Hand-over note: visit to the outdoor-electronics brand

The customer sells under its own name and has everything built by contract makers. It wants a foldable quadcopter with a thermal and a visible camera for roofers, solar installers and small rescue teams. They carry it up a ladder, look for hot cells or wet insulation, and pack it away. Plan for 20,000 a year.

What they need:

- Ready to fly, 350 g at most.
- 26 minutes in the air on one battery. A spare goes in by hand, without tools.
- Folded, it must fit the brand's existing case pocket: 245 x 85 x 80 mm.
- Both cameras look the same way, from straight down to straight up (under eaves and bridges). The picture stays level while the aircraft rolls 35 degrees either way.
- Thermal frames of 160 x 120 points, which their app already reads. Photos of at least 18 megapixels.
- It holds its place by satellite outdoors, and close above a floor.
- The battery charges from any USB-C phone charger. Pictures go on a microSD card.
- Dry weather only, but on summer roofs at 40 °C.

Rough handling they see in returns:

- a hard landing, 15 N upward on one foot;
- a hand pushing an opened arm past its end position, 20 N at the motor;
- a thumb on the lens, 20 N.

None of these may break anything.

The brand has no workshop. Owners change a broken rotor blade themselves with one small driver. A service partner changes a motor, and must not have to scrap the arm for it.

Money: the factory price has to stay under 450 euros with cameras and one battery. The thermal sensor will take a large share, so the airframe has to be cheap to make and quick to assemble. The brand pays for tooling separately and accepts it at this volume.

Processes and suppliers are ours to choose.

# The design

**What the roof job asks of the airframe**

Three limits pull against each other: 26 minutes, 350 g and a 245 mm pocket. I plan for 315 g. Each rotor then hovers at 0.315 x 9.81 / 4 = 0.77 N. The handling loads are far larger than this thrust: 15 N on a foot and 20 N across an arm, both acting on a long lever, and 20 N on the lens.

**Rotor size, between minutes and pocket length**

Two lithium polymer cells of 2,700 mAh would give 7.6 V x 2.7 Ah = 20.5 Wh. At a planned 47 W that lasts 26 minutes, but only down to an empty pack, with nothing left to land on. A third cell adds 48.5 g and brings the aircraft to 364 g, over the limit. Thicker cells need a taller pack, and higher rear rotors, whose blades fold close above it. So I buy denser cells of the same size, with 3,000 mAh: 7.6 x 3.0 = 22.8 Wh, which lasts 29 minutes. At 97 g the pair holds 235 Wh a kilogram. Pouch cells reach that if they are not built for racing currents, and the peak here is 14 A, under five times their capacity.

So the rotors must be efficient, and I choose 120 mm. At 100 mm the hover power at the shafts, about 31 W, rises by a fifth, and the flight drops below 26 minutes even down to an empty pack. At 140 mm the discs need wider spacing to clear the nose and each other. With every motor moved 10 mm outward and the rear ones 20 mm aft, the arms grow by about 31 mm in all, and the folded length goes from 219 to 250 mm.

A rigid propeller laid along each arm would reach 60 mm beyond each motor: 72 + 126 + 120 = 318 mm. Each blade therefore swings on its own screw and folds back along the arm.

Hover takes an estimated 7.6 mN m at 9,600 rpm. A direct-drive motor with a 14 mm stator gives 9 mN m continuously and 13 at peak. At peak the thrust is 0.77 x 13 / 7.6 = 1.3 N a rotor, or 1.7 times the weight. Two flanged 2 x 5 mm ball bearings carry each shaft.

**Two arms on one pin**

Hinges at all four corners would need towers beside the battery at the tail, plus two more pins and springs. Instead, front and rear arm of each side share one upright steel pin, the rear arm 11 mm higher. The front arm is 72 mm long and folds forward by 69 degrees. The rear arm is 126 mm long and folds aft by 37.

One spring between two toothed acetal cams serves both arms. It presses with about 25 N, and the flanks rise about 1.7 mm per radian at the stops, so each arm is held on its stop by about 25 x 1.7 = 43 mN m before friction. The motor's reaction is at most 13.

The same spring is meant to keep the arms from rattling at full thrust, taken as 1.4 N. The front knuckle would tip on a heel 4.7 mm behind the pin: there the spring's 25 N give 118 N mm, against 1.4 x 76.7 = 107. That spare tenth can vanish in tolerances, so those of the spring and its fitted length must be set to leave at least 107 / 4.7 = 23 N. At the rear, the neck bears on a cover rib about 8 mm out: 200 N mm, against 1.4 x 118 = 165.

**Arms that survive the ladder**

Carbon tubes would be stiffer, but need bonded joints, separate feet and antenna housings. The price aim rules that out. Each arm is a trough in glass-filled polyamide, PA6-GF30, moulded in one with its leg and closed by a welded cover. An antenna board stands in each leg, whose windows save weight.

A hard landing bends the rear neck with 15 x 117 = 1,755 N mm, about 40 MPa across its pocket. The sideways push is worse. The rear arm's heel meets the chassis about 7.7 mm from the pin, so it takes 20 x 126 / 7.7 = 330 N, roughly 70 MPa at its root. The front arm's stop face lies closer to the pin, about 2.7 mm out, and takes 20 x 72 / 2.7 = 530 N, but as plain pressure. Moist PA6-GF30 breaks at around 110 MPa.

**A camera that sees straight up**

A head under the belly cannot look up past the body, and needs longer legs. I put it in a forked nose, open above, below and in front. Both cameras share one board in one head.

The head turns on two axes, roll and pitch. A third would steady yaw, but costs another motor and arm; software does that job. Travel is 40 degrees each way in roll, and 140 down to 110 up in pitch. Both motors are 14 mm direct drives that give 3 mN m continuously. Even the whole gimbal, an estimated 33 g, hung 5 mm off its axis would ask only 1.6.

A link of 2.7 x 5.6 mm joins head and pitch motor. A push of 20 N on the lens acts about 21.7 mm to its side: 433 N mm, or 64 MPa. It is moulded with the head's front shell in PA6-GF30.

The gimbal hangs on four silicone dampers. I estimate that it floats at 48 Hz, well under the rotors' 160 Hz.

**The battery is the tail**

A pack inside a closed body needs a second shell and a door. Here its own shell is the aircraft's back. Three hooks slide 6 mm under the deck, and a sprung latch locks them. The hooks locate the pack before the contacts meet. Charger, protection and USB-C socket sit in the pack, so a spare charges on its own. Its shells, latch and button are flame-retardant PC-ABS. The microSD card lies in a well under the pack.

**Heat, sensors and leads**

A still, closed belly is doubtful at 40 °C, so a 20 mm blower draws air through the belly and sends it along a die-cast heat sink to slots in the flanks. The processor's 2.5 W cross a 0.7 mm pad of 3 W/mK with a drop of 3 K.

The satellite antenna lies under the plastic hood. An ultrasonic ranger and a small camera look down through the belly.

Motor wires and antenna lead pass beside each knuckle, not through the pin. The camera lead lies in open channels and loops over the roll motor, so its plugs need not be threaded through a bore.

**What 20,000 a year pays for**

Body, arms, blades and pack shells are injection moulded, with draft and walls of about 1 mm. Slides form the leg windows. Hinge pins are metal injection moulded because of their flats, blade screws cold headed, damper hangers stamped. Motor bases and bells are turned, since their bores must run true. Motor kits, gimbal motors, cameras, cells, fan and connectors are bought.

**Putting it together, and getting back in**

The antenna goes into the arm, the cover is welded on, then the motor is screwed on from below, through the leg. Pins are pressed into the chassis from below; front arms, cams, springs and rear arms stack on them. The top cover comes down with the gimbal already hung in it. Main board, heat sink and belly cover follow from below, then the battery and the blades.

All motor plugs lie under the main board. A plug passes through its arm, so a motor can be changed and the arm kept.

**Check against the brief**

- Mass, 350 g: not shown yet. The planned 315 g leaves 35 g, but the masses of all parts, boards and leads must be added up before tooling.
- 26 minutes: to be tested. The sum gives 22.8 Wh / 47 W = 0.485 h, or 29 minutes down to an empty pack: 26 in the air and 3 to land on. Both the hover power and what the cells yield at that load have still to be measured.
- Pocket, 245 x 85 x 80 mm: met, about 219 x 75 x 70. The front blades set the width.
- View straight down and up: met, 140 and 110 degrees. Roll of 35: met, 40. Yaw has no axis, so quick turns show in the picture.
- 160 x 120 thermal, 18 megapixels: met, 160 x 120 and 21.
- Holding place: to be tested.
- Battery change by hand, USB-C, microSD: met. The pack's charger takes 5 V, which every USB-C phone charger gives. The card is reached only with the battery off.
- 40 °C: to be tested, in the motors too, since hover takes 7.6 of their 9 mN m. The open vents rule out rain.
- 15 N on a foot, 20 N on an arm, 20 N on the lens: about 40, 70 and 64 MPa; to be tested. The rear heel is the most highly stressed of the three.
- Blade with one driver: met, one screw each. Motor without a new arm: met.
- 450 euros: not costed. Moulded arms, two gimbal axes, shared hinge pins and bought motor kits serve it. The parts list must be priced before tools are ordered, the thermal core first.
- Thrust of 1.7 times the weight leaves modest reserve in gusts. It still holds height at 35 degrees of roll, where 1 / cos 35° = 1.2 is needed. But a gust can push the aircraft toward people on the roof. So the app must tell the pilot to land once the aircraft must lean 20 degrees to hold its place, when the wind pushes with tan 20° = 0.36 of its weight. This warning isn't in the design yet: the app is the brand's, which has still to be asked for it. Before release flight tests must set a wind limit, and lower that angle if they show the need.

design.py (build123d, millimetres) builds the pieces and their assembly, and ends with product, the parts list, where each made piece names the folder of its shop programs. Its other words: bodies: what moves as one, the first standing still; joins: how the copies of a body hold; joints: a tree, each at 0 in the pose drawn; after: joints that move first; holds_by: the pair that keeps a setting, or hand, or load; lifts_off: kept on by its weight, or free to be pulled out; stops: copies that meet at the end of a range; followers: pushed along until they touch; springs: their two ends; cables: drawn only; order: each copy with the way it comes from, and how far; show: about six seconds of the product at work; limbs: a latch, tab or flap that bends as part of its piece; yearly: how many are made in a year; spec: the ratings, loads, sizes and flows of such a product; drives: what moves each axis; tools: tool points with their payload; balances: it walks, flies, swims or balances. Part 1 of 3:

FILE: design.py
"""Pieces are drawn in the body's frame: the nose toward -y, the aircraft's left toward +x, the hinge pins upright at y = 0.
STANCE tips that frame back until all four feet stand on the floor."""

from functools import cache
from math import atan2, cos, degrees, hypot, radians, sin, tan

from build123d import *


CUT, KEEP = Mode.SUBTRACT, Mode.INTERSECT
SIDES = (1, -1)

# Mouldings and screws
WALL = 1.0
BODY_WALL = 1.1
DRAFT = 1.0
SCREW, PILOT, CLEAR, HEAD_ROOM, BOSS = 1.6, 1.25, 1.8, 3.5, 3.8
PITCH_M16, THREAD_BLANK = 0.35, 1.37
# The ultrasonic seams are shear joints: a skirt bites into the wall of its trough. They are drawn as welded, without the further 0.2 of bite that melts
SKIRT, SKIRT_DEPTH, WELD_BITE = 1.0, 1.2, 0.04

# Body
NOSE_HALF, SHOULDER_END, WAIST_Y, TAIL_Y = 32, 11, 20.5, 114.5
FRONT_WALL_Y, HOOD_FRONT_Y, CHEEK_TIP_Y, CHEEK_INSIDE = -7.3, -21, -55, 22.5
BELLY_Z, CHIN_SEAM_Z, LEDGE_Z, SPINE_SEAM_Z, DECK_Z, COLUMN_Z, TOWER_Z = 12.8, 22.5, 25.2, 27.5, 30, 35.5, 46.3
TOWER_HALF, CHEEK_Z, POST_Z = 19.5, 40.5, 36
PANEL_HALF, PANEL_PROUD = 18.3, 0.6  # the raised middle of the chin
PACK_PLAN = [(20.5, WAIST_Y + 0.2, 0.6), (20.1, 62, 1200), (17.8, TAIL_Y, 5)]
# y, then the heights of the crown, the hood's edge, the hood's foot and the shoulder's edge
COVER_ROWS = [(-57, 54.4, 52, 46.7, 45.4), (-38, 57.6, 55.2, 49.2, 47.9), (-19, 60.3, 58, 51.2, 49.7), (0, 61.8, 60, 52.9, 50.6), (22, 62.2, 61.1, 53.9, 50.9)]
HOOD_EDGE, HOOD_FOOT, COVER_ROUND = 14.6, 20.4, 0.8
# z, then the corners of one half: chin, shoulder, waist, middle, tail
BELLY_ROWS = [(BELLY_Z, [(26.5, 8.6, 1.2), (26.5, 13, 1.5), (12.5, 23.6, 4), (12.6, 62, 600), (12, 103.6, 3)]),
              (14.2, [(29.5, 4.8, 1.5), (29.5, 12, 3), (15.6, 23, 3), (15.4, 62, 600), (14, 105.6, 4)]),
              (20, [(31.8, -7.1, 1.5), (31.8, 10.8, 5), (18.6, 21.9, 1.4), (18.2, 62, 600), (15.6, 110.8, 4.5)]),
              (CHIN_SEAM_Z, [(NOSE_HALF, FRONT_WALL_Y, 1.5), (NOSE_HALF, SHOULDER_END, 5), (19.3, 21.8, 1.2), (18.9, 62, 600), (16.3, 112.8, 4.5)]),
              (SPINE_SEAM_Z + 0.5, [(32.1, -7.4, 1.5), (32.1, 11.1, 5), (20.15, 21.5, 1.2), (19.75, 62, 600), (17.45, 114.15, 4.6)])]
CHIN_SCREW, TAIL_SCREW = (22.4, 2.2, 19.6), (9.5, 108.3, 22.5)  # x, y, and the height where the bosses meet
HOOD_SCREW, DRIVER_WAY, BAFFLE_Y = (12, 14.3), 2.6, (-9.5, -8.6)
BAFFLE_NOTCH, CARD_WELL, SHROUD_Z = (-3, 3, 50.4), (7.2, 55.2, 86), 31
VENT_YS, INLET_YS = (75, 80.5, 86, 91.5), (31, 34, 37, 40, 43)

# Hinges and arms. An arm is drawn along +x from its pin, and folds toward +y
HINGE_X, RISE = 26.4, 11
KNUCKLE_R, KNUCKLE_BORE, KNUCKLE_H, KNUCKLE_FLOOR = 4.8, 7, 10.2, 1.4
# The front knuckle turns on a narrow ring with a heel; the rear one bears on the cover far out on its neck. So the spring holds both level at full thrust
SEAT_D, SEAT_RELIEF, STOP_FACE, NECK_RIB_Y = 6.4, 0.15, 4.9, (6.3, 7.4)
ARM_TOP, ARM_SEAM, ARM_BOTTOM, ARM_HALF = 35, 30.5, 19, (4.7, 4.2)
PIN_D, PIN_FLAT, PIN_FOOT_Z, PIN_TOP_Z, PIN_FLANGE, PIN_TAP, PIN_POINT = 4.6, 1.4, 22, 49, (5, 1), 4.6, (0.7, 20)
PIN_PLAY, PIN_GRIP, PIN_LEAD_IN, PIN_BOSS = 0.06, 0.025, 0.3, 7.6
# Cam and knuckle each have two teeth with helical flanks, which meet crest on crest halfway through the fold. From there the arm runs down
# to either stop, where the flanks still bear and press it home. Their rise is in mm a radian, 31 degrees at mid radius; they are greased
CAM_D, CAM_H, TOOTH_H, TOOTH_RISE, TOOTH_CREST, TOOTH_HALF = 6.84, 2.8, 1.2, 1.75, 3, 45
SPRING_D, SPRING_WIRE, SPRING_COILS, SPRING_FREE = 6.8, 1, 4, 11.1  # 25 N as fitted
LEAD_SLOT_Y, HEEL_R, HEEL_LOW = (-5.9, -2.3), 8.7, 26.5  # the open rear arm's heel bears on the edge of the front leads' slot
NECK_SIDE, LEAD_SIDE = 1.5, 2.75
PLUG_WAY = (2.2, 4.8)  # the plug of a motor's lead passes through, so that a motor can be changed
WEB_Y, WEB_L = (-1.4, 0.9), 14  # carries the neck's bending into the closed arm
# length, the neck's length, the motor's offset, where the arm starts to drift aside, how far, and its curl into the leg,
# where the keel drops, the leg's turn, the motor's lean, the fold, the height
ARMS = {"Front": dict(length=72, neck=11, offset=1.5, straight=14, drift=-3.2, curl=4.2, keel=(14, 31), turn=24, lean=2.5, fold=69, rise=0, ribs=(37, 50)),
        "Rear": dict(length=126, neck=9, offset=6, straight=20, drift=2.5, curl=1.75, keel=(20, 37), turn=-8, lean=4, fold=37, rise=RISE, ribs=(44, 72, 100))}
LEG_TOP, LEG_SEAM, LEG_TOP_HALF, FOOT_HALF, SOLE_SLOPE = 41.5, 37.5, 9.5, 6.3, 15
LEG_ROUNDS, CONE_SLOPE = (1.7, 6), 0.22
FOOT_FLOOR, SOLE_CHAMFER = (2.4, 4.2), 0.4
ANTENNA_X, ANTENNA_TOP, ANTENNA_FEED, ANTENNA_T, ANTENNA_TONGUE = 3.0, 34, 18.5, 1.0, 4.8
OUTER_WINDOW = [(-4, 4.8, 0.8), (4, 4.8, 0.8), (6.2, 30.5, 1.2), (-6.2, 30.5, 1.2)]
INNER_WINDOW = [(-3.6, 4.8, 0.8), (3.6, 4.8, 0.8), (4.2, 17.3, 0.8), (-4.2, 17.3, 0.8)]
SIDE_WINDOW = [(-2.7, 4.6, 0.8), (2.4, 5.2, 0.8), (2.2, 33, 0.5), (-0.5, 31, 0.5)]

# Rotor motors, drawn from the leg's top
ROTOR_D, POST_R = 120, 5.5
BELL_D, BELL_SKIRT, BELL_UNDER, BELL_TOP, BELL_CHAMFER = 18, (1.2, 7.2), 6.3, 8.5, 1.1
BELL_SPIGOT, BELL_PLAY, BELL_HUB, BELL_VENT = 16.6, 0.04, 3, (4.9, 5)  # vents: distance from the shaft, diameter
BASE_D, BASE_FLANGE, BASE_STEP, BASE_TUBE, BASE_TOP, LEAD_IN = 14, (-1.8, 0.2), 7.2, 6.4, 5.2, 0.2
BOLT_R, BOLT_ANGLES, LEAD_X, LEAD_HOLE = 5, (0, 120, 240), -5.1, 2.2
STATOR_D, STATOR_STACK = 14, (1.8, 5.2)
SHAFT_D, SHAFT_END, CLIP_GROOVE = 2, -3.7, (1.5, -2.95, -2.5)  # the clip leaves an end float of 0.1
SHAFT_HEAD, BELL_BORE = (3, 0.5), (2.02, 3.1)  # the head keeps the bell on and sets the float; the shank is bonded with retaining compound
BEARING_D, BEARING_W, BEARING_FLANGE, BEARING_SEAT = 5, 2.5, (6.2, 0.6), 5.02  # MF52ZZ, in retaining compound
POST_RELIEF = (1.7, 0.5)  # takes the run-out of a blade screw's thread
BLADE_ROOT_D, BLADE_ROOT_H, BLADE_PIN, BLADE_HEAD, BLADE_THREAD = 4.8, 5.5, 2.7, (4.2, 0.9), 2.15
BLADE_PLAY, BLADE_FLOAT = 0.15, 0.2  # on the pivot, and along it
# from the pivot: chord, pitch angle, thickness, height
BLADE_ROWS = [(1.6, 2.9, 24, 1.7, 3.9), (5, 5.6, 26, 1.45, 4.25), (11, 10.5, 24, 1.4, 4.6), (18, 14, 20, 1.3, 4.8), (25, 15.2, 17, 1.25, 4.8),
              (33, 14.6, 14.5, 1.2, 4.8), (41, 12.4, 12.5, 1.15, 4.8), (47, 9.8, 11, 1.1, 4.8), (51.5, 6.8, 10.5, 1.05, 4.8), (ROTOR_D / 2 - POST_R, 3.2, 10, 1, 4.8)]
BLADE_SWING = (-143.5, 145)  # until a blade meets the other one's root
BLADE_EDGE, BLADE_BEVEL = 0.3, (0.8, 0.85)  # the trailing edge, and the length and thickness of the bevel to it: a longer taper does not fill
# share of the way from the leading edge to the bevel, share of the thickness
BLADE_SECTION = [(0.65, 0.93), (0.4, 1), (0.23, 0.96), (0.1, 0.8), (0.025, 0.48)]
# One pip marks the anticlockwise blades and their arms, two the clockwise ones
PIP_D, PIP_H, PIP_PITCH, BLADE_PIP_ROW, ARM_PIP = 1, 0.2, 2, 2, 24

# Gimbal, drawn from the point where its axes cross
GIMBAL_Y, GIMBAL_Z, ROLL, PITCH = -39.5, 38, 13, 28
GIMBAL_MOTOR_D, GIMBAL_MOTOR_L, GIMBAL_BASE, GIMBAL_BOLT_R, GIMBAL_BORE = 14, 5.2, 2.2, 4.5, 2.4
CROSS_Y = (21.2, 23)
YOKE_X, YOKE_HALF, YOKE_DISC_R, PITCH_MOTOR_X, CUP_FLOOR = (-10.3, -14.8), 3.5, 8.1, -12.6, 0.9
CARRIER_Y = GIMBAL_Y + CROSS_Y[1] + GIMBAL_MOTOR_L
MOTOR_WALL = 1.4  # under the heads of the gimbal motors' screws
CARRIER_T, CARRIER_Z, PRONG_X, PRONG_TIP_Y = MOTOR_WALL, (36, 38.6), (23.5, 31.3), -53
COLLAR_D, COLLAR_Y = (GIMBAL_MOTOR_D + 0.7, 17.8), CARRIER_Y - 4.6  # stiffens the carrier round the roll motor
ROLL_RANGE, ROLL_STOP, STOP_LUG = 40, 44, (2.8, 2.2)  # two lugs on the collar keep the limp head from winding up its leads
DAMPER_X, DAMPER_YS, DAMPER_NECK, HANGER_Z, HANGER_T, HANGER_SCREW_Y, HANGER_PEG_Y = 27.3, (-44, -24), 2.2, 41.4, 0.5, -34, -29.5
DAMPER_WAIST = (1.3, 2.6)  # in silicone of 30 Shore A the gimbal floats at 48 Hz, under a third of the rotors' speed
DAMPER_BARB = (4.2, 0.4)  # diameter and rim of the heads, which stay in their eyes in a hard landing
LEAD_WINDOW = (GIMBAL_BOLT_R + 0.3, 2.2, 4.4)  # a gimbal motor's plug passes through: distance from the axis, width, height
FLEX_SCREW, FLEX_Y, FLEX_T = (12.3, 32.8), CARRIER_Y - GIMBAL_BASE, 0.3
HEAD_X, HEAD_HALF, HEAD_Z = 2.5, 12.2, (-17.2, 13.4)
HEAD_FACE_Y, THERMAL_FACE_Y, HEAD_SEAM_Y, HEAD_BACK_Y, HEAD_STEP_Z = -10.6, -8.3, 1.5, 10, -6.3
# how far top, sides and bottom of each shell lean in, and round off
HEAD_FRONT_DRAW, HEAD_BACK_DRAW = [(1.7, 2.4), (0.9, 1.6), (0.5, 0.2)], [(0.35, 1.2), (0.35, 1.2), (1, 1.4)]
LENS_Z, LENS_RING, BEZEL_D, LENS_D, THERMAL_Z = 2.4, 16.6, 13, 5.6, -10.3
MASK, MASK_T, THERMAL_WINDOW = (15.2, 7.6, -11.2), 0.25, (7.6, 5)
PANE, THERMAL_WALL = (9.6, 6.6, 0.4), 1.45  # the window lies on a ledge behind the mask
LINK_HALF, LINK_Y, LINK_RIDGE, LINK_T, LINK_EYE, LINK_BEVEL = 2.8, (-11, -8.4), -9.1, 2.7, 6.8, (1.4, 3)
HEAD_SCREWS = [(HEAD_X - 8.3, 8.4), (HEAD_X + 8.5, -3)]
HEAD_WALL, HEAD_BOARD_T, BOARD_NOTCH = 1.15, 0.8, (-3.8, 1.6)

# Electronics
BOARD_T, BOARD_Z, BOARD_Y, BOARD_HALF = 1.0, 23.2, (2.5, 104.5), (16.6, 14.2)
BOARD_SCREWS = [(13, 26), (11.5, 88)]
SINK_Z, SINK_Y, SINK_HALF, FIN_Z, FIN_Y = (20.1, 21.3), (23, 91), 14, 15.2, (51, 88)
PROCESSOR_Y, FAN_Y, FAN_SIZE, FAN_H, FAN_SCREW, FAN_BOSS_Z = 61, 38, 20, 5, 8, 22.5
LAMP_Y, CARD_Y, RANGER, DOWN_CAMERA = 19, 78, (6, 97.6), (-6, 97.6)
MOTOR_PLUGS = {"Front": (4.8, 19), "Rear": (11.4, 19)}
RANGER_D, RANGER_H, BOOT_D, BOOT_NECK, BOOT_BORE, BOOT_Z, BOOT_STRETCH = 7.8, 8.6, 9.4, 8.4, 6.6, 10.5, 0.06
# All sockets lie under the main board, between the motors' leads, and are plugged with the belly cover off
ANTENNA_PLUGS = {"Front": (14.2, 5.4), "Rear": (14.2, 10.5)}
CAMERA_PLUG, RECEIVER_PLUG, ROLL_PLUG, PITCH_PLUG, FAN_PLUG = (2, 8.2), (-2, 8.2), (8.1, 8.2), (-8.1, 8.2), (0, 25)
RECEIVER_Z, RECEIVER_Y, PATCH_Y, PATCH_FEED = 50.4, (-8, 17.4), 1.5, 1.2
CONTACT_Y, CONTACT_Z, CONTACT_PITCH, CONTACT_T = (13, 19, 26), 34.3, 2, 0.5
HEADER_HALF, HEADER_Y, HEADER_TOP = 6.5, (CONTACT_Y[0], CONTACT_Y[1] - 0.2), CONTACT_Z + 3

# Battery
PACK_Z, PACK_SEAM_Z, PACK_TRAVEL = DECK_Z + 0.1, 54, 6
# y, half width, the top's half width, the height of its edge and of its crown
PACK_ROWS = [(19, 20.5, 14.6, 61, 62.1), (51, 20.2, 14.2, 60.5, 61.5), (83, 19.2, 13.3, 59.4, 60.3), (116, 17.8, 12.2, 57.4, 58.2)]
HOOKS, HOOK_HALF, HOOK_STEM, HOOK_TOE, TOE_HALF = [(11, 44), (-11, 44), (0, 99)], 3, 1.5, 4, 2
HOOK_PLAY = (0.1, 0.2, 1.2)  # beside a hook's stem: at home, where the contacts meet, and where it comes in
LATCH_PLAN = [(13, WAIST_Y - 2, 0), (11.3, 39.5, 3.5)]
LATCH_CATCH_Z, LATCH_BITE, LATCH_TURN, LATCH_T, LATCH_ROOT_Y, LATCH_WELL_Z = 58.6, 0.9, 4.5, 1.0, 35.6, 55.6
BUTTON_Y, BUTTON, BUTTON_SEAT_Z, BUTTON_FREE, BUTTON_TOP = 66.4, 10.2, 58.4, 0.3, 60.3  # sunk, so that nothing flat can press it
GAUGE_BARS = [(93, 8), (97, 7.4), (101, 6.8), (105, 6.2)]
CELL, CELL_Y = (31, 78, 8.5), 32.5
PACK_BOARD_Z, PACK_BOARD_Y, PACK_BOARD_HALF, PACK_RIBS = 51.4, (23.5, 113.2), (17.6, 15.4), (42, 60, 76)
CELL_PAD, CELL_PAD_T, LINER, LINER_T = (12, 56), 3.2, CELL[:2], 0.5
CELL_Z = PACK_Z + WALL + LINER_T
USB_SHELL, USB_MOUTH_Y = (8.94, 3.26), TAIL_Y - 0.1  # USB Type-C receptacle, mouth 8.34 x 2.56


# ---------------------------------------------------------------- shapes that many pieces use

def slope(angle):
    return tan(radians(angle))


def both(half):
    """The whole outline from its +x half."""
    return half + [(-x, y, r) for x, y, r in reversed(half) if x]


def oblong(x0, x1, y0, y1, r=0):
    return [(x0, y0, r), (x1, y0, r), (x1, y1, r), (x0, y1, r)]


def square(half, r):
    return oblong(-half, half, -half, half, r)


def outline(corners, z=0, inset=0, on=Plane.XY, flowing=False):
    """A closed wire through corners (x, y, radius), counter-clockwise, moved inward by inset. flowing: spline corners, for smooth lofts."""
    spots, rounds = [Vector(x, y, z) for x, y, _ in corners], []
    for k, (_, _, r) in enumerate(corners):
        come, go = (spots[k] - spots[k - 1]).normalized(), (spots[(k + 1) % len(spots)] - spots[k]).normalized()
        turn = atan2(come.cross(go).Z, come.dot(go))
        corner = spots[k] + Vector(-come.Y - go.Y, come.X + go.X).normalized() * (inset / cos(turn / 2))
        r = r and max(r - inset * (1 if turn > 0 else -1), 0.2)
        start, end = corner - come * (r * abs(tan(turn / 2))), corner + go * (r * abs(tan(turn / 2)))
        rounds.append((start, end, r and (Edge.make_bezier(start, corner, end) if flowing else Edge.make_tangent_arc(start, come, end))))
    edges = []
    for k, (_, end, curve) in enumerate(rounds):
        edges += [curve] if curve else []
        edges.append(Edge.make_line(end, rounds[(k + 1) % len(rounds)][0]))
    return Wire(edges).moved(on.location)


def crowned(half, edge, crown):
    """The corner that arches a top of that half width from the height edge up to about crown."""
    rise = 1.7 * (crown - edge)
    return (0, edge + rise, (half - 2.4) * half / rise)


def drafted(corners, z0, z1, draft=DRAFT, inset=0, on=Plane.XY, true_at=None):
    """An upright block from z0 to z1 that narrows toward z1; it has the outline's size at z0, or at true_at."""
    way, true_at = 1 if z1 > z0 else -1, z0 if true_at is None else true_at
    if not draft:
        return Solid.extrude(Face(outline(corners, z0, inset, on)), on.z_dir * (z1 - z0))
    return Solid.make_loft([outline(corners, z, inset + way * (z - true_at) * slope(draft), on) for z in (z0, z1)], ruled=True)


def turned(profile):
    """A solid of revolution about z through (radius, z)."""
    return Solid.revolve(Face(Wire.make_polygon([(r, 0, z) for r, z in profile])), 360, Axis.Z)


def peg(d, z0, z1, x=0, y=0, draft=DRAFT, on=Plane.XY):
    """A boss or a hole, d across at z0, that narrows toward z1."""
    body = turned([(0, z0), (d / 2, z0), (d / 2 - abs(z1 - z0) * slope(draft), z1), (0, z1)])
    return body.moved(on.location * Pos(x, y, 0))


def rod(d, z0, z1, x=0, y=0, on=Plane.XY):
    return peg(d, z0, z1, x, y, 0, on)


def brick(x0, x1, y0, y1, z0, z1):
    return Solid.make_box(abs(x1 - x0), abs(y1 - y0), abs(z1 - z0), Plane((min(x0, x1), min(y0, y1), min(z0, z1))))


def pair(solid):
    """A feature and its mirror image on the other side."""
    return [solid, solid.mirror(Plane.YZ)]


def blend(t):
    t = min(max(t, 0), 1)
    return t * t * (3 - 2 * t)


SIDE_VIEW, FRONT_VIEW = Plane.YZ, Plane.XZ  # outlines in (y, z), built along +x; outlines in (x, z), built along -y


# ---------------------------------------------------------------- body

def under_body_seam():
    """All that lies under the seam between chassis and belly cover."""
    return drafted([(-60, -20, 0), (170, -20, 0), (170, SPINE_SEAM_Z, 0), (21, SPINE_SEAM_Z, 0), (12, CHIN_SEAM_Z, 0), (-60, CHIN_SEAM_Z, 0)], -80, 80, 0, on=SIDE_VIEW)


def arm_face(angle, reach, side):
    """A point on a flank of the left arm's root while the arm points at angle."""
    return (HINGE_X + reach * cos(radians(angle)) - side * sin(radians(angle)), reach * sin(radians(angle)) + side * cos(radians(angle)))


FRONT_OPEN, REAR_OPEN = ARMS["Front"]["fold"] - 90, 90 - ARMS["Rear"]["fold"]


@cache
def chassis_body(wall=0):
    """Hinge ledge, deck, the two stop columns and the tower; with wall, the room inside them."""
    foot = CHIN_SEAM_Z - 3 - 3 * bool(wall)
    nose = [(NOSE_HALF, FRONT_WALL_Y, 1.5), (NOSE_HALF, SHOULDER_END, 5), (TOWER_HALF + 1.4, WAIST_Y - 0.1, 0)]
    stop = arm_face(FRONT_OPEN, 0, STOP_FACE + 0.02)
    spine = [(x - 0.4, y - 0.4 * (y == TAIL_Y), r) for x, y, r in PACK_PLAN[1:]]
    with BuildPart() as body:
        add(drafted(both(nose), foot, COLUMN_Z - wall, inset=wall, true_at=CHIN_SEAM_Z))
        pocket = [(TOWER_HALF - 1, FRONT_WALL_Y - 5, 0), (45, FRONT_WALL_Y - 5, 0), (45, stop[1] + (45 - stop[0]) * slope(FRONT_OPEN), 0),
                  (HINGE_X + 0.3, stop[1] - (stop[0] - HINGE_X - 0.3) * slope(FRONT_OPEN), 4), (TOWER_HALF - 1, KNUCKLE_R + 0.5, 0)]
        add(pair(drafted(pocket, COLUMN_Z + 1, LEDGE_Z - wall, 0.7, -wall, true_at=ARM_SEAM)), mode=CUT)
        add(drafted(both([(PANEL_HALF, FRONT_WALL_Y - PANEL_PROUD, 0), (TOWER_HALF, FRONT_WALL_Y + 0.1, 0), (TOWER_HALF, WAIST_Y - 0.1, 0)]), foot, TOWER_Z - wall, inset=wall, true_at=CHIN_SEAM_Z))
        add(drafted(both([(PACK_PLAN[0][0] - 0.4, 15, 0), *spine]), foot, DECK_Z - wall, inset=wall, true_at=SPINE_SEAM_Z))
    return body.part


def chassis_slots():
    """Ways for the leads, open to the top of the tower."""
    top = TOWER_Z + 3
    return [*pair(drafted(oblong(15.5, 20.6, *LEAD_SLOT_Y), top, ARM_SEAM - 2.5, true_at=ARM_SEAM)),
            *pair(drafted(oblong(15.5, 20.6, 4.8, 8.6), top, ARM_SEAM + RISE - 2.5, true_at=TOWER_Z)),
            drafted(oblong(-6, 6, FRONT_WALL_Y - 2, -2), top, GIMBAL_Z - 5, true_at=GIMBAL_Z)]


def contact_way():
    return drafted(oblong(-5.6, 5.6, CONTACT_Y[1] - 2, CONTACT_Y[2] + 0.6), DECK_Z - 4, CONTACT_Z + 2.6, true_at=DECK_Z)


def header_room():
    """The inside of the shroud that holds the battery header's top."""
    return drafted(oblong(-HEADER_HALF, HEADER_HALF, *HEADER_Y), SHROUD_Z - 1, TOWER_Z - BODY_WALL, 0.5, -0.05, true_at=HEADER_TOP)


def card_well(wall=0):
    half, front, back = CARD_WELL
    return drafted(oblong(-half, half, front, back, 1), DECK_Z + (-0.5 if wall else 1), BOARD_Z + BOARD_T + (0.5 if wall else 0), 0.6, -wall, true_at=SPINE_SEAM_Z)


def hook_slots():
    """Wide where a hook comes in, and close round its stem before the contacts meet."""
    home, near, wide = (HOOK_HALF + play for play in HOOK_PLAY)
    plan = both([(home, 0, 0), (near, PACK_TRAVEL - 2.2, 0), (wide, PACK_TRAVEL - 0.4, 0), (wide, PACK_TRAVEL + HOOK_STEM, 0)])
    return [drafted(plan, DECK_Z - 2, DECK_Z + 1, 0).moved(Pos(x, y, 0)) for x, y in HOOKS]


def pin_section(play, z0=-10, z1=60, taper=0):
    """The hinge pin's round with two flats; it narrows toward z1 by the angle taper."""
    return peg(PIN_D + 2 * play, z0, z1, draft=taper) & drafted(oblong(-5, 5, -PIN_FLAT - play, PIN_FLAT + play), z0, z1, taper)


def pin_hole(play, mouth):
    """A hole for the pin, with a lead-in that opens downward at the height mouth."""
    return pin_section(play) + pin_section(play + 2 * PIN_LEAD_IN, mouth - PIN_LEAD_IN, mouth + PIN_LEAD_IN + 0.1, 45)


def make_chassis():
    with BuildPart() as part:
        add(chassis_body())
        add(chassis_body(BODY_WALL), mode=CUT)
        add(under_body_seam(), mode=CUT)
        # Pillars beside the front knuckles; their toes stop the folded front arms
        pillar_y = (FRONT_WALL_Y + 0.1, FRONT_WALL_Y + 1.4)
        add(pair(drafted(oblong(TOWER_HALF - 1, HINGE_X - KNUCKLE_R - 0.1, *pillar_y), LEDGE_Z - 0.5, COLUMN_Z, 0.6)))
        add(pair(drafted(oblong(TOWER_HALF, HINGE_X - NECK_SIDE + 0.06, pillar_y[0], pillar_y[1] + 0.3), LEDGE_Z - 0.5, LEDGE_Z + 2.6, 0.6)))
        # Ribs that stop the folded rear arms
        add(pair(drafted(oblong(TOWER_HALF - 0.9, HINGE_X - KNUCKLE_R - 0.03, 16, 17.2), COLUMN_Z - 0.5, TOWER_Z - 1, 0.6, true_at=ARM_SEAM + RISE)))
        # Seats of the hinge pins
        add(pair(peg(PIN_BOSS, LEDGE_Z - 0.5, PIN_FOOT_Z, HINGE_X, 0)))
        # Bosses for the belly cover and the main board
        bosses = [(*CHIN_SCREW, LEDGE_Z), (*TAIL_SCREW, DECK_Z), *[(x, y, BOARD_Z + BOARD_T, DECK_Z) for x, y in BOARD_SCREWS]]
        for x, y, foot, top in bosses:
            add(pair(peg(BOSS + 0.2, top - 0.5, foot, x, y)))
            add(pair(peg(PILOT + 0.04, foot, top - 0.9, x, y, 0.5)), mode=CUT)
        # Ribs under the deck
        add(pair(drafted(oblong(15.2, 16.3, 29, 70), DECK_Z - 0.5, DECK_Z - 3.4, 0.5)))
        for y in (34, CARD_WELL[1] - 1.3):
            add(drafted(oblong(-19.2, 19.2, y, y + 1.1), DECK_Z - 0.5, SPINE_SEAM_Z + 0.2, 0.5))
        # The memory card's well, and the shroud that takes the push and pull of the battery off the header's solder
        add(card_well(WALL))
        add(drafted(oblong(-HEADER_HALF - 1.4, HEADER_HALF + 1.4, HEADER_Y[0] - 1.4, HEADER_Y[1] + 0.9), TOWER_Z - 0.5, SHROUD_Z, 0.5))
        add(header_room(), mode=CUT)
        add(drafted(oblong(-HEADER_HALF, HEADER_HALF, HEADER_Y[0], HEADER_Y[1] - 0.6), SHROUD_Z - 0.1, SHROUD_Z + 1.5, 15, -0.4), mode=CUT)
        # Hollow posts that carry the receiver
        add(pair(peg(5.8, TOWER_Z - 0.5, RECEIVER_Z, *HOOD_SCREW)))
        add(pair(peg(HEAD_ROOM + 0.2, TOWER_Z - 2, RECEIVER_Z - WALL, *HOOD_SCREW)), mode=CUT)
        add(pair(rod(CLEAR, TOWER_Z, RECEIVER_Z + 1, *HOOD_SCREW)), mode=CUT)
        # Openings: pins, leads, receiver, battery contacts, hooks, memory card
        add([pin_hole(-PIN_GRIP, PIN_FOOT_Z).moved(Pos(s * HINGE_X, 0, 0)) for s in SIDES], mode=CUT)
        add(chassis_slots(), mode=CUT)
        add(drafted(oblong(-13, 8, 0.5, 8.5, 1.5), TOWER_Z + 1, TOWER_Z - 2), mode=CUT)
        add(contact_way(), mode=CUT)
        add([*hook_slots(), card_well()], mode=CUT)
    return part.part


@cache
def belly_body(wall=0):
    lifts = (wall, wall * 0.7, wall * 0.35, 0, wall)
    rings = []
    for (z, half), lift, share in zip(BELLY_ROWS, lifts, (0.3, 0.75, 0.95, 1, 1)):
        x, y = PANEL_HALF - 0.2 * max(CHIN_SEAM_Z - z, 0), half[0][1]
        rings.append(outline(both([(x, y - PANEL_PROUD, 0.6), (x + 1.05, y, 0.6), *half]), z + lift, wall * share, flowing=True))
    return Solid.make_loft(rings, ruled=True)


def belly_openings():
    """Vents, air inlets, and the windows of lamp, ranger and downward camera; all are formed from below."""
    vents = [v for y in VENT_YS for v in pair(drafted(oblong(12.6, 16.6 - (y - 62) * 0.04, y - 1.5, y + 1.5, 0.6), BELLY_Z - 1, 21, 2, true_at=16))]
    inlets = [drafted(oblong(-7, 7, y - 0.8, y + 0.8, 0.7), BELLY_Z - 1, BELLY_Z + 2, true_at=BELLY_Z) for y in INLET_YS]
    return vents + inlets + [drafted(oblong(-4, 4, LAMP_Y - 1.6, LAMP_Y + 1.6, 1.5), BELLY_Z - 1, BELLY_Z + 2, 0),
                             rod(BOOT_NECK, BELLY_Z - 1, BELLY_Z + 2, *RANGER), peg(8.6, BELLY_Z - 1, BELLY_Z + 1.6, *DOWN_CAMERA, 25)]


def belly_screw_wells():
    return [w for x, y, z in (CHIN_SCREW, TAIL_SCREW) for w in pair(peg(HEAD_ROOM + 0.35, BELLY_Z - 1, z - WALL, x, y))]


def make_belly_cover():
    with BuildPart() as part:
        add(belly_body())
        with BuildPart(mode=CUT):
            add(belly_body(WALL))
            for x, y, z in (CHIN_SCREW, TAIL_SCREW):
                add(pair(peg(6.2, BELLY_Z, z + 0.8, x, y)), mode=CUT)
        add(under_body_seam(), mode=KEEP)
        for x, y, z in (CHIN_SCREW, TAIL_SCREW):
            add(pair(peg(BOSS + 0.25, z + 1, z, x, y)), mode=CUT)  # the chassis' bosses locate the cover
            add(pair(rod(CLEAR, z - 2, z + 1, x, y)), mode=CUT)
        add(belly_screw_wells(), mode=CUT)
        add(belly_openings(), mode=CUT)
    return part.part


def make_lamp_window():
    with BuildPart() as part:
        add(drafted(oblong(-3.95, 3.95, -1.55, 1.55, 1.45), WALL, -0.7, 0))
        add(drafted(oblong(-5.2, 5.2, -2.8, 2.8, 2), WALL, WALL + 1))
        add(peg(2.6, WALL + 0.5, BOARD_Z - BELLY_Z - 1.6))  # light pipe
    return part.part


@cache
def cover_roof(sink=0):
    """Hood and shoulders as one surface, before the fork is cut from it."""
    sections = []
    for y, crown, edge, foot, shoulder in COVER_ROWS:
        half = [(36, 20, 0), (36, shoulder - 6.5, 0), (30.6, shoulder, 2.6), (HOOD_FOOT, foot, 3), (HOOD_EDGE, edge, 2), crowned(HOOD_EDGE, edge, crown)]
        sections.append(outline(both(half), -y, sink, FRONT_VIEW, True))
    return Solid.make_loft(sections)


COVER_PLAN = [(CHEEK_INSIDE, HOOD_FRONT_Y, 7), (CHEEK_INSIDE, -45, 20), (24.4, CHEEK_TIP_Y, 1.4), (30.9, CHEEK_TIP_Y, 1.4), (NOSE_HALF, -44, 40),
              (NOSE_HALF, SHOULDER_END, 5), (HOOD_FOOT + 0.3, WAIST_Y - 0.1, 1.5)]


@cache
def cover_body(wall=0):
    body = (drafted(both(COVER_PLAN), POST_Z - 2 - wall, 66, 1.5, wall, true_at=TOWER_Z - 2) & cover_roof(wall)).solid()
    flanks, roof = ({edge for face in body.faces() if low < face.normal_at().Z < high for edge in face.edges()} for low, high in ((-0.1, 0.1), (0.1, 2)))
    return body if wall else body.fillet(COVER_ROUND, [edge for edge in body.edges() if edge in flanks & roof])


def cover_reliefs():
    """What is cut from the cover's lower edge: cheeks, rear arm pockets, the arch over the gimbal, and the latch's way."""
    under = [(-60, 30, 0), (25, 30, 0), (25, TOWER_Z, 0), (0.5, TOWER_Z, 0), (0.2, POST_Z, 0), (-7.4, POST_Z, 0), (-7.9, CHEEK_Z, 2.5), (-60, CHEEK_Z, 0)]
    inside = [(-53, 30, 0), (-12, 30, 0), (-12, 44.6, 0), (-44, 44.2, 4), (-53, CHEEK_Z - 0.5, 0)]
    arch = both([(17.5, 40, 0), (15, 53, 3.5)])
    face = [arm_face(REAR_OPEN, reach, -KNUCKLE_R - 0.2) for reach in (-3, 12)]
    sweep = [(*face[0], 0), (*face[1], 0), (HINGE_X, 12, 0)]
    return [drafted(under, -40, 40, 0, on=SIDE_VIEW), drafted(inside, -25.6, 25.6, 0, on=SIDE_VIEW), drafted(arch, 16, 34, 0, on=FRONT_VIEW),
            drafted(both([(9.8, TOWER_Z - 1, 0), (9.6, LATCH_CATCH_Z, 2.5)]), -WAIST_Y - 2, 3 - WAIST_Y, 0, on=FRONT_VIEW),
            *pair(drafted(sweep, POST_Z - 1, TOWER_Z, 0.6, true_at=ARM_SEAM + RISE))]


def cover_screw_wells():
    return pair(peg(4.2, 55, PIN_TOP_Z + WALL, HINGE_X, 0))


def make_top_cover():
    seam = [(14.6, -22, 0), (15, -22, 0), (18.2, -8.6, 2), (34, -8.2, 0), (34, -7.8, 0), (17.9, -8.2, 2.4)]
    with BuildPart() as part:
        add(cover_body())
        add(cover_body(WALL), mode=CUT)
        add(cover_reliefs(), mode=CUT)
        # The wall behind the gimbal with a notch for its leads, the ribs over the rear arms' necks, and bosses for the hinge pins, the receiver and the damper hangers
        with BuildPart():
            add(drafted(oblong(-21, 21, *BAFFLE_Y), 64, TOWER_Z + 0.8, 0.55, true_at=TOWER_Z))
            add(drafted(oblong(*BAFFLE_NOTCH[:2], -12, -6), TOWER_Z, BAFFLE_NOTCH[2], 3), mode=CUT)
            add(pair(drafted(oblong(HINGE_X - 2.4, NOSE_HALF - 0.9, *NECK_RIB_Y), 54, ARM_TOP + RISE, 0.6, true_at=TOWER_Z + 3)))
            add(pair(drafted(oblong(HINGE_X - 0.5, HINGE_X + 0.5, 2.8, NECK_RIB_Y[1] - 0.5), 54, TOWER_Z + 0.3, 0.6, true_at=TOWER_Z + 3)))
            add(pair(peg(7, 54, ARM_TOP + RISE, HINGE_X, 0)))
            add(pair(peg(BOSS + 0.4, 62, RECEIVER_Z + BOARD_T, *HOOD_SCREW)))
            add(pair(peg(BOSS + 0.3, 50, HANGER_Z + HANGER_T, DAMPER_X, HANGER_SCREW_Y)))
            add(pair(drafted(oblong(DAMPER_X - 0.7, DAMPER_X + 0.7, HANGER_SCREW_Y, HANGER_PEG_Y + 1.3), 51, HANGER_Z + HANGER_T, 0.6, true_at=HANGER_Z)))
            add(cover_roof(WALL / 2), mode=KEEP)
        add(pair(rod(1.2, HANGER_Z + 1, HANGER_Z - 0.3, DAMPER_X, HANGER_PEG_Y)))
        add(pair(peg(PIN_D + 2.5 * PIN_PLAY, ARM_TOP + RISE, PIN_TOP_Z, HINGE_X, 0, 0.5)), mode=CUT)
        add(pair(peg(PIN_D + 2.5 * PIN_LEAD_IN, ARM_TOP + RISE, ARM_TOP + RISE + 1, HINGE_X, 0, 45)), mode=CUT)
        add(pair(rod(CLEAR, PIN_TOP_Z - 1, 55, HINGE_X, 0)), mode=CUT)
        add(cover_screw_wells(), mode=CUT)
        add(pair(peg(PILOT + 0.04, RECEIVER_Z + BOARD_T, RECEIVER_Z + 9.9, *HOOD_SCREW, 0.5)), mode=CUT)
        add(pair(peg(PILOT + 0.04, HANGER_Z + HANGER_T, HANGER_Z + 6.1, DAMPER_X, HANGER_SCREW_Y, 0.5)), mode=CUT)
        # The seam line between the fork and the hood
        add(pair(drafted(seam, 46, 64, 0) - cover_roof(0.2)), mode=CUT)
    return part.part


# ---------------------------------------------------------------- hinges and arms

def hinge_pin_blank():
    (flange_d, flange_t), (point, taper), length = PIN_FLANGE, PIN_POINT, PIN_TOP_Z - PIN_FOOT_Z
    with BuildPart() as part:
        add(rod(flange_d, -flange_t, 0))
        add(pin_section(0, 0, length - point))
        add(pin_section(0, length - point, length, taper))
    return part.part


def make_hinge_pin():
    """Pressed into the chassis from below, up to its flange."""
    with BuildPart() as part:
        add(hinge_pin_blank())
        with Locations((0, 0, PIN_TOP_Z - PIN_FOOT_Z - PIN_TAP)):
            add(turned([(0, PIN_TAP), (0, -1.4), (PILOT / 2, -1), (PILOT / 2, 0), (SCREW / 2, 0), (SCREW / 2, PIN_TAP)]), mode=CUT)
    return part.part


def flank_drop(angle):
    """How far a tooth's flank lies under its rounded crest, so many degrees aside."""
    return TOOTH_RISE * radians(hypot(angle, TOOTH_CREST) - TOOTH_CREST)


def cam_lift(kind):
    """How far the cam rises from either stop to the middle of the fold."""
    return 2 * flank_drop(ARMS[kind]["fold"] / 4)


def cam_teeth(outside):
    """Two teeth on z = 0, their crests along x."""
    angles = sorted({s * angle for s in SIDES for angle in (0, 1.5, 3, 6, 10, 16, 24, 34, TOOTH_HALF)})
    sections = []
    for x in (1.2, 4):
        flanks = [Vector(x, x * slope(angle), TOOTH_H - flank_drop(angle)) for angle in angles]
        foot = [flanks[-1], flanks[-1] - Vector(0, 0, 0.4), flanks[0] - Vector(0, 0, 0.4), flanks[0]]
        sections.append(Wire([Edge.make_spline(flanks, parameters=angles), *(Edge.make_line(a, b) for a, b in zip(foot, foot[1:]))]))
    tooth = Solid.make_loft(sections, ruled=True) & rod(outside, -1, 2)
    return [tooth, tooth.rotate(Axis.Z, 180)]


SPRING_Z = LEDGE_Z + KNUCKLE_FLOOR + 2 * TOOTH_H - cam_lift("Front") + CAM_H
SPRING_L = RISE + ARM_TOP - KNUCKLE_FLOOR - 2 * TOOTH_H + cam_lift("Rear") - CAM_H - SPRING_Z


def make_detent_cam():
    """Slides on the pin's flats, and is the knuckle's second bearing."""
    with BuildPart() as part:
        add(rod(CAM_D, 0, CAM_H))
        add([tooth.mirror(Plane.XY) for tooth in cam_teeth(CAM_D - 0.1)])
        add(pin_section(PIN_PLAY), mode=CUT)
        add(pin_section(PIN_PLAY + PIN_LEAD_IN, CAM_H + 0.1, CAM_H - PIN_LEAD_IN, 45), mode=CUT)
        add(brick(-3, 3, CAM_D / 2 - 0.25, 4, -1, CAM_H + 1), mode=CUT)  # keeps the gate's mark off the knuckle's bore
    return part.part


def make_detent_spring():
    with BuildPart() as part:
        with BuildSketch():
            Circle(SPRING_D / 2)
            Circle(SPRING_D / 2 - SPRING_WIRE, mode=CUT)
        extrude(amount=SPRING_L)
    return part.part


def leg_place(kind):
    return Pos(ARMS[kind]["length"], ARMS[kind]["offset"], 0) * Rot(0, 0, ARMS[kind]["turn"])


def motor_place(kind):
    return Pos(ARMS[kind]["length"], ARMS[kind]["offset"], LEG_TOP) * Rot(0, -ARMS[kind]["lean"], 0)


def arm_station(kind, x):
    """Middle, half width, keel, seam and top of the arm at x."""
    arm = ARMS[kind]
    length, (drop, dropped) = arm["length"], arm["keel"]
    along, flare, ramp = max(x - arm["straight"], 0) / (length - 17 - arm["straight"]), max(x - length + 19, 0) / 13.5, min(max(x - length + 17, 0) / 8, 1)
    middle = arm["drift"] * along + arm["curl"] * flare ** 2
    half = ARM_HALF[0] + (ARM_HALF[1] - ARM_HALF[0]) * along + 2.4 * flare ** 2
    keel = LEDGE_Z + 0.2 + (ARM_BOTTOM - LEDGE_Z - 0.2) * blend((x - drop) / (dropped - drop))
    return middle, half, keel, ARM_SEAM + (LEG_SEAM - ARM_SEAM) * ramp, ARM_TOP + 5.7 * blend((x - length + 19) / 11.5)


def arm_stations(kind, start):
    end = ARMS[kind]["length"] - 5.5
    count = round((end - start) / 3.2)
    return [start + (end - start) * k / count for k in range(count + 1)]


def under_arm_seam(kind):
    length = ARMS[kind]["length"]
    return drafted([(-60, -40, 0), (length + 60, -40, 0), (length + 60, LEG_SEAM, 0), (length - 9, LEG_SEAM, 0), (length - 17, ARM_SEAM, 0), (-60, ARM_SEAM, 0)], -70, 70, 0, on=FRONT_VIEW)


def leg_half(z):
    return FOOT_HALF + (LEG_TOP_HALF - FOOT_HALF) * z / LEG_SEAM


def leg_outline(z, inset=0):
    return outline(square(leg_half(z), LEG_ROUNDS[0] + (LEG_ROUNDS[1] - LEG_ROUNDS[0]) * z / LEG_SEAM), z, inset, flowing=True)


@cache
def arm_body(kind, wall=0):
    """The arm's trough and its leg, reaching past the seam; with wall, the room inside."""
    sections = []
    for x in arm_stations(kind, ARMS[kind]["neck"] + wall):
        y, half, keel, seam, _ = arm_station(kind, x)
        low, high = half - (seam - keel) * slope(3), half + (LEG_SEAM + 3 - seam) * slope(3)
        sections.append(outline([(y - low, keel, 2.6), (y + low, keel, 2.6), (y + high, LEG_SEAM + 3 + 2 * wall, 0), (y - high, LEG_SEAM + 3 + 2 * wall, 0)], x, wall, SIDE_VIEW, True))
    leg = Solid.make_loft([leg_outline(z, wall * 1.1) for z in (FOOT_FLOOR[1] if wall else -3, LEG_SEAM + 1.5 + wall)], ruled=True)
    return Solid.make_loft(sections) + leg.moved(leg_place(kind))


def leg_windows(kind, reach=12):
    """The four windows of a leg, each formed by a slide: (solid, way out)."""
    windows = []
    for angle, corners in ((0, OUTER_WINDOW), (180, INNER_WINDOW), (90, [(-x, z, r) for x, z, r in reversed(SIDE_WINDOW)]), (270, SIDE_WINDOW)):
        face = leg_place(kind) * Rot(0, 0, angle) * Pos(FOOT_HALF, 0, 0)
        start = Plane.YZ.rotated((0, degrees(atan2(LEG_TOP_HALF - FOOT_HALF, LEG_SEAM)), 0)).offset(-1.9)
        solid = drafted(corners, reach, -3, 1.5, on=SIDE_VIEW, true_at=1).split(start)
        windows.append((solid.moved(face), Plane(face).x_dir))
    return windows


def knuckle_span(kind):
    return (LEDGE_Z, LEDGE_Z + KNUCKLE_H) if kind == "Front" else (ARM_TOP - KNUCKLE_H, ARM_TOP)


def knuckle_bore(kind):
    low, high = knuckle_span(kind)
    mouth, floor = (high, low + KNUCKLE_FLOOR) if kind == "Front" else (low, high - KNUCKLE_FLOOR)
    way = 1 if kind == "Front" else -1
    r = KNUCKLE_BORE / 2
    return turned([(0, floor), (r - 0.03, floor), (r + 0.05, mouth - way * 0.3), (r + 0.35, mouth), (r + 0.35, mouth + way), (0, mouth + way)])


def neck_pocket(kind, grown=0):
    return drafted(oblong(5.2, ARMS[kind]["neck"] - 1, 1.3 - KNUCKLE_R, NECK_SIDE - 1.2, 0.6), LEDGE_Z - 1, ARM_TOP - 2 * WALL + grown, inset=-grown)


def heel_plan():
    """Seen as the rear arm stands open."""
    face = LEAD_SLOT_Y[1] + RISE * slope(DRAFT) - 0.03
    tip = -(HEEL_R ** 2 - face ** 2) ** 0.5
    return [(-3, face, 0), (tip, face, 0), (tip + 0.8, face - 2.1, 3), (-4.2, face - 3.7, 1.5), (-0.6, 0.5 - KNUCKLE_R, 0)]


def root_web(kind):
    start, top = ARMS[kind]["neck"] - 0.5, ARM_TOP - WALL - 0.25
    floor = [(x, arm_station(kind, x)[2] + WALL / 2, 0) for x in (start + WEB_L * k / 5 for k in range(6))]
    flank = [*floor, (start + WEB_L, LEDGE_Z + 2, 0), (start + 5, top, 0), (start, top, 0)]
    return drafted(oblong(start - 1, start + WEB_L + 1, *WEB_Y), ARM_BOTTOM, ARM_TOP, 0.7, true_at=LEDGE_Z) & drafted(flank, -5, 5, 0, on=FRONT_VIEW)


def lead_notch(kind):
    """The leads' way out of the arm's root."""
    half, height = PLUG_WAY[0] / 2, PLUG_WAY[1]
    notch = both([(half - 0.07, ARM_SEAM + 1.5 - height, 0.9), (half + 0.02, ARM_SEAM, 0), (half - 0.05, ARM_SEAM + 1.5, 0.9)])
    return drafted(notch, ARMS[kind]["neck"] - 0.05, ARMS[kind]["neck"] + 2, 0, on=SIDE_VIEW).moved(Pos(0, LEAD_SIDE, 0))


def foot_recess(kind):
    return drafted(square(FOOT_HALF - 1.3, 0.8), -4, FOOT_FLOOR[0], true_at=0).moved(leg_place(kind))

def arm(kind):
    low, high = knuckle_span(kind)
    with BuildPart() as part:
        add(arm_body(kind))
        add(arm_body(kind, WALL), mode=CUT)
        add(under_arm_seam(kind), mode=KEEP)
        # Knuckle and neck, drafted both ways from the seam
        neck, flank = ARMS[kind]["neck"], 0.02 - KNUCKLE_R
        back = [(flank - 0.1, ARM_SEAM - 2, 0), (NECK_SIDE + 1, ARM_SEAM - 2, 0), (NECK_SIDE + 1, ARM_TOP - 0.1, 0), (flank * 0.45, ARM_TOP - 0.1, 2.6), (flank - 0.1, ARM_TOP - 2.9, 2.6)]
        add([peg(2 * KNUCKLE_R, ARM_SEAM, z, draft=0.7) for z in (low, high)])
        add(drafted(oblong(0, neck + 0.6, flank, NECK_SIDE), ARM_SEAM, LEDGE_Z + 0.4, 1.5))
        add(drafted(oblong(0, neck, flank, NECK_SIDE), ARM_SEAM, ARM_TOP, 1.5) & drafted(back, -1, neck + 1, 0, on=SIDE_VIEW))
        if kind == "Rear":
            # The heel that stops the open arm, and the pad that bears on the top cover's rib
            add([drafted(heel_plan(), ARM_SEAM, z).moved(Rot(0, 0, -REAR_OPEN)) for z in (HEEL_LOW, ARM_TOP - 0.3)])
            add(drafted(oblong(KNUCKLE_R + 0.6, neck - 0.2, -1, NECK_SIDE - 0.3), ARM_TOP - 0.5, ARM_TOP))
        else:
            # The face that stops the open arm, and the knuckle's seat
            add([drafted(oblong(0.6, KNUCKLE_R + 0.2, -STOP_FACE, 0), ARM_SEAM, z, draft) for z, draft in ((LEDGE_Z + 0.6, 0.7), (ARM_SEAM + 1, 12))])
            add(rod(3 * KNUCKLE_R, low - 1, low + SEAT_RELIEF) - rod(SEAT_D, low - 2, low + 1) - brick(-KNUCKLE_R - 1, 0, -0.8, 0.8, low - 2, low + 1), mode=CUT)
        add(neck_pocket(kind), mode=CUT)
        add(knuckle_bore(kind), mode=CUT)
        # The detent's teeth on the knuckle's floor, and the pin's hole
        floor = Pos(0, 0, low + KNUCKLE_FLOOR) if kind == "Front" else Pos(0, 0, high - KNUCKLE_FLOOR) * Rot(180, 0, 0)
        add([tooth.moved(Rot(0, 0, ARMS[kind]["fold"] / 2 - 90) * floor) for tooth in cam_teeth(KNUCKLE_BORE + 0.4)])
        add(rod(PIN_D + 2 * PIN_PLAY, low - 1, high + 1), mode=CUT)
        add(lead_notch(kind), mode=CUT)
        # The root's web and the ribs in the keel
        add(root_web(kind))
        for x in ARMS[kind]["ribs"]:
            y, half, *_ = arm_station(kind, x)
            keel = [(y + v, ARM_BOTTOM + z, 0) for v, z, _ in both([(half - 2.6, 0.5, 0), (half - 1.55, 0.95, 0), (half - 1, 2.2, 0), (half - 0.8, 6, 0)])]
            add(drafted(oblong(x - 0.52, x + 0.52, y - half, y + half), ARM_BOTTOM, ARM_BOTTOM + 5, 0.6) & drafted(keel, x - 1, x + 1, 0, on=SIDE_VIEW))
        # Leg: windows, the open foot with the antenna's slot, and the slanted sole with its chamfer
        add([window for window, _ in leg_windows(kind)], mode=CUT)
        add(foot_recess(kind), mode=CUT)
        with Locations(leg_place(kind)):
            add(drafted(oblong(-4.6, ANTENNA_X - 1.3, -4.6, 4.6, 0.8), FOOT_FLOOR[0] - 0.5, FOOT_FLOOR[1] + 0.5), mode=CUT)
            add(brick(ANTENNA_X - 0.05, ANTENNA_X + ANTENNA_T + 0.05, -ANTENNA_TONGUE / 2 - 0.1, ANTENNA_TONGUE / 2 + 0.1, FOOT_FLOOR[0] - 0.5, FOOT_FLOOR[1] + 0.5), mode=CUT)
            add(brick(-12, 12, -12, 12, -8, 0).moved(Rot(0, -SOLE_SLOPE, 0)), mode=CUT)
        sole = part.faces().filter_by(GeomType.PLANE).sort_by(Axis.Z).filter_by(lambda face: abs(face.normal_at().Z + cos(radians(SOLE_SLOPE))) < 0.001).first
        chamfer(sole.outer_wire().edges(), SOLE_CHAMFER)
    return part.part


@cache
def cap_body(kind, wall=0):
    """The arm's rounded back and the cone under the motor, reaching past the seam; with wall, the room inside."""
    sections = []
    for x in arm_stations(kind, ARMS[kind]["neck"] + 0.1 - wall):
        y, half, _, seam, top = arm_station(kind, x)
        knee = max(top - 3.1, seam - 2)
        corners = both([(half + (knee - ARM_SEAM + 3) * slope(2) - 0.05, ARM_SEAM - 3 - 2 * wall, 0), (half - 0.05, knee, 2.6), (half * 0.45, top, 2.6)])
        sections.append(outline([(y + v, z, r) for v, z, r in corners], x, wall, SIDE_VIEW, True))
    rings = [outline(square(LEG_TOP_HALF - (z - LEG_SEAM) * CONE_SLOPE, LEG_ROUNDS[1] + (z - LEG_SEAM) * 0.48), z, wall * 1.1, flowing=True) for z in (LEG_SEAM - 2.2 - wall, LEG_TOP + 0.8)]
    cone = Solid.make_loft(rings, ruled=True).moved(leg_place(kind))
    above = rod(BASE_D + 2.4 + 2 * wall, BASE_FLANGE[0] - wall, 6) if wall else rod(30, 0, 6)
    return Solid.make_loft(sections) + cone - above.moved(motor_place(kind))


def motor_seat(kind):
    x, y = ARMS[kind]["length"], ARMS[kind]["offset"]
    return peg(BASE_D + 0.9, LEG_TOP + 1, LEG_SEAM, x, y, 2) & rod(20, BASE_FLANGE[0], 4).moved(motor_place(kind))


def skirt_room(kind):
    """The inside of the cover's skirt, and the leads' way at the root."""
    sections = []
    for x in arm_stations(kind, ARMS[kind]["neck"] - 2):
        y, half, _, seam, _ = arm_station(kind, x)
        low, high = (half - WALL - SKIRT + WELD_BITE + (seam - z) * slope(1.5) for z in (ARM_BOTTOM, LEG_TOP + 3))
        sections.append(outline([(y - low, ARM_BOTTOM, 0), (y + low, ARM_BOTTOM, 0), (y + high, LEG_TOP + 3, 0), (y - high, LEG_TOP + 3, 0)], x, on=SIDE_VIEW))
    leg = drafted(square(LEG_TOP_HALF, LEG_ROUNDS[1] - 0.6), ARM_BOTTOM - 1, LEG_TOP + 4, 1.5, 1.1 * WALL + SKIRT - WELD_BITE, true_at=LEG_SEAM)
    root = ARMS[kind]["neck"]
    return Solid.make_loft(sections) + leg.moved(leg_place(kind)) + drafted(oblong(0, root + WEB_L, 0, 8), ARM_BOTTOM - 1, LEG_TOP) + drafted(oblong(0, root + WALL + 0.4, -8, 1), ARM_BOTTOM - 1, LEG_TOP)


@cache
def cover_skirt(kind):
    """All within the skirt's outer face, from its lower edge up to the seam."""
    return arm_body(kind, WALL - WELD_BITE) & under_arm_seam(kind) - under_arm_seam(kind).moved(Pos(0, 0, -SKIRT_DEPTH))


@cache
def arm_cover(kind):
    with BuildPart() as part:
        add(cap_body(kind))
        add(cap_body(kind, WALL) & skirt_room(kind), mode=CUT)
        add(under_arm_seam(kind), mode=CUT)
        add(cover_skirt(kind) - skirt_room(kind))  # locates the cover, and is welded into the trough
        add(motor_seat(kind), mode=CUT)
        # Holes for the motor's bearing, screws and lead; a driver reaches the screws through the foot and the outer window
        holes = [(0, 0, BEARING_FLANGE[0] + 0.25), *[(BOLT_R * cos(radians(a)), BOLT_R * sin(radians(a)), CLEAR) for a in BOLT_ANGLES]]
        for u, v, d in holes:
            spot = (motor_place(kind) * Pos(u, v, BASE_FLANGE[0] - WALL / 2)).position
            add(rod(d, spot.Z - 1, spot.Z + 1, spot.X, spot.Y), mode=CUT)
        with Locations((motor_place(kind) * Pos(LEAD_X - 0.2, 0, BASE_FLANGE[0] - WALL / 2)).position):
            add(drafted(oblong(-PLUG_WAY[0] / 2, PLUG_WAY[0] / 2, -PLUG_WAY[1] / 2, PLUG_WAY[1] / 2, 0.8), -1, 1, 0), mode=CUT)
    return part.part


def pips(spot, count):
    """The marks of a hand of rotation, along x on a face through spot."""
    return [peg(PIP_D + 0.4, spot.Z - 0.35, spot.Z + PIP_H, spot.X + k * PIP_PITCH, spot.Y, 20) for k in range(count)]


def arm_pips(kind, count):
    x = ARMS[kind]["length"] - ARM_PIP
    return pips(Vector(x, arm_station(kind, x)[0], ARM_TOP), count)


def other_hand(piece, marks=()):
    with BuildPart() as part:
        add([shape.mirror(Plane.XZ) for shape in (piece, *marks)])
    return part.part


def own_hand(piece, marks):
    with BuildPart() as part:
        add([piece, *marks])
    return part.part


@cache
def make_front_right_arm():
    return arm("Front")


def make_front_left_arm():
    return other_hand(make_front_right_arm())


@cache
def make_rear_left_arm():
    return arm("Rear")


def make_rear_right_arm():
    return other_hand(make_rear_left_arm())


def make_front_right_arm_cover():
    return own_hand(arm_cover("Front"), arm_pips("Front", 2))


def make_front_left_arm_cover():
    return other_hand(arm_cover("Front"), arm_pips("Front", 1))


def make_rear_left_arm_cover():
    return own_hand(arm_cover("Rear"), arm_pips("Rear", 2))


def make_rear_right_arm_cover():
    return other_hand(arm_cover("Rear"), arm_pips("Rear", 1))


def board(corners, thickness, holes=(), ways=()):
    with BuildPart() as part:
        with BuildSketch():
            add(Face(outline(corners)))
            for spots, d in ((holes, CLEAR), (ways, DRIVER_WAY)):
                if spots:
                    with Locations(*spots):
                        Circle(d / 2, mode=CUT)
        extrude(amount=thickness)
    return part.part


ANTENNA_PLAN = both([(ANTENNA_TONGUE / 2, FOOT_FLOOR[0] - 0.2, 0.5), (ANTENNA_TONGUE / 2, FOOT_FLOOR[1] + 0.4, 0.5),
                     (leg_half(FOOT_FLOOR[1]) - 1.2, FOOT_FLOOR[1] + 0.4, 0.5), (leg_half(ANTENNA_TOP) - 1.2, ANTENNA_TOP, 1)])


def make_antenna_board():
    return board(ANTENNA_PLAN, ANTENNA_T)


# ---------------------------------------------------------------- rotor motors and blades

def make_motor_base():
    (low, high), bore, tube = BASE_FLANGE, BEARING_SEAT / 2, BASE_TUBE / 2
    with BuildPart() as part:
        with BuildSketch(Plane.XZ):
            Polygon((bore, low + LEAD_IN), (bore + LEAD_IN, low), (BASE_D / 2, low), (BASE_D / 2, high), (BASE_STEP / 2, high), (BASE_STEP / 2, STATOR_STACK[0]), (tube, STATOR_STACK[0]),
                    (tube, BASE_TOP - LEAD_IN), (tube - LEAD_IN, BASE_TOP), (bore + LEAD_IN, BASE_TOP), (bore, BASE_TOP - LEAD_IN), align=None)
        revolve(axis=Axis.Z)
        with PolarLocations(BOLT_R, 3):
            Hole(SCREW / 2)
        with Locations((LEAD_X, 0)):
            Hole(LEAD_HOLE / 2)
    return part.part


def wound_core(outside, bore, z0, z1, overhang):
    """Nine teeth with their coils."""
    r = outside / 2
    with BuildPart() as part:
        with BuildSketch(Plane.XY.offset(z0)):
            Circle(r)
            Circle(r - 0.5, mode=CUT)
            with PolarLocations(r, 9, 20):
                Rectangle(2, 0.9, mode=CUT)
            Circle(bore / 2 + 0.8)
            with PolarLocations((r + bore / 2) / 2, 9):
                Rectangle(r - bore / 2 - 0.4, 1)
            Circle(bore / 2, mode=CUT)
        extrude(amount=z1 - z0)
        with PolarLocations(0, 9):
            add(drafted(oblong(-1.25, 1.25, z0 - overhang, z1 + overhang, min(1, overhang + 0.3)), bore / 2 + 0.9, r - 0.7, 0, on=SIDE_VIEW))
    return part.part


def make_motor_stator():
    return wound_core(STATOR_D, BASE_TUBE + 0.04, *STATOR_STACK, 0.9)


def make_magnet_ring():
    low, high = BELL_SKIRT
    with BuildPart() as part:
        with BuildSketch(Plane.XY.offset(low)):
            Circle(BELL_D / 2)
            Circle(BELL_SPIGOT / 2, mode=CUT)
        extrude(amount=high - low)
        with PolarLocations(0, 12):
            add(brick(STATOR_D / 2 + 0.25, BELL_SPIGOT / 2 + 0.1, -1.6, 1.6, low + 0.2, STATOR_STACK[1] + 0.4))
    return part.part


def make_motor_bell():
    r, hub, spigot = BELL_D / 2, BASE_TOP + BEARING_FLANGE[1], (BELL_SPIGOT - BELL_PLAY) / 2
    with BuildPart() as part:
        with BuildSketch(Plane.XZ):
            Polygon((0, hub), (BELL_HUB / 2, hub), (BELL_HUB / 2, BELL_UNDER), (spigot, BELL_UNDER), (spigot, BELL_SKIRT[1]), (r, BELL_SKIRT[1]),
                    (r, BELL_TOP - BELL_CHAMFER), (r - BELL_CHAMFER, BELL_TOP), (0, BELL_TOP), align=None)
        revolve(axis=Axis.Z)
        with Locations((0, 0, BELL_TOP)):
            CounterBoreHole(BELL_BORE[0] / 2, BELL_BORE[1] / 2, SHAFT_HEAD[1])
        with Locations((0, 0, BELL_TOP)), PolarLocations(POST_R, 2):
            CounterBoreHole(SCREW / 2, POST_RELIEF[0] / 2, POST_RELIEF[1])
        with PolarLocations(BELL_VENT[0], 2, 90):
            Hole(BELL_VENT[1] / 2)
    return part.part
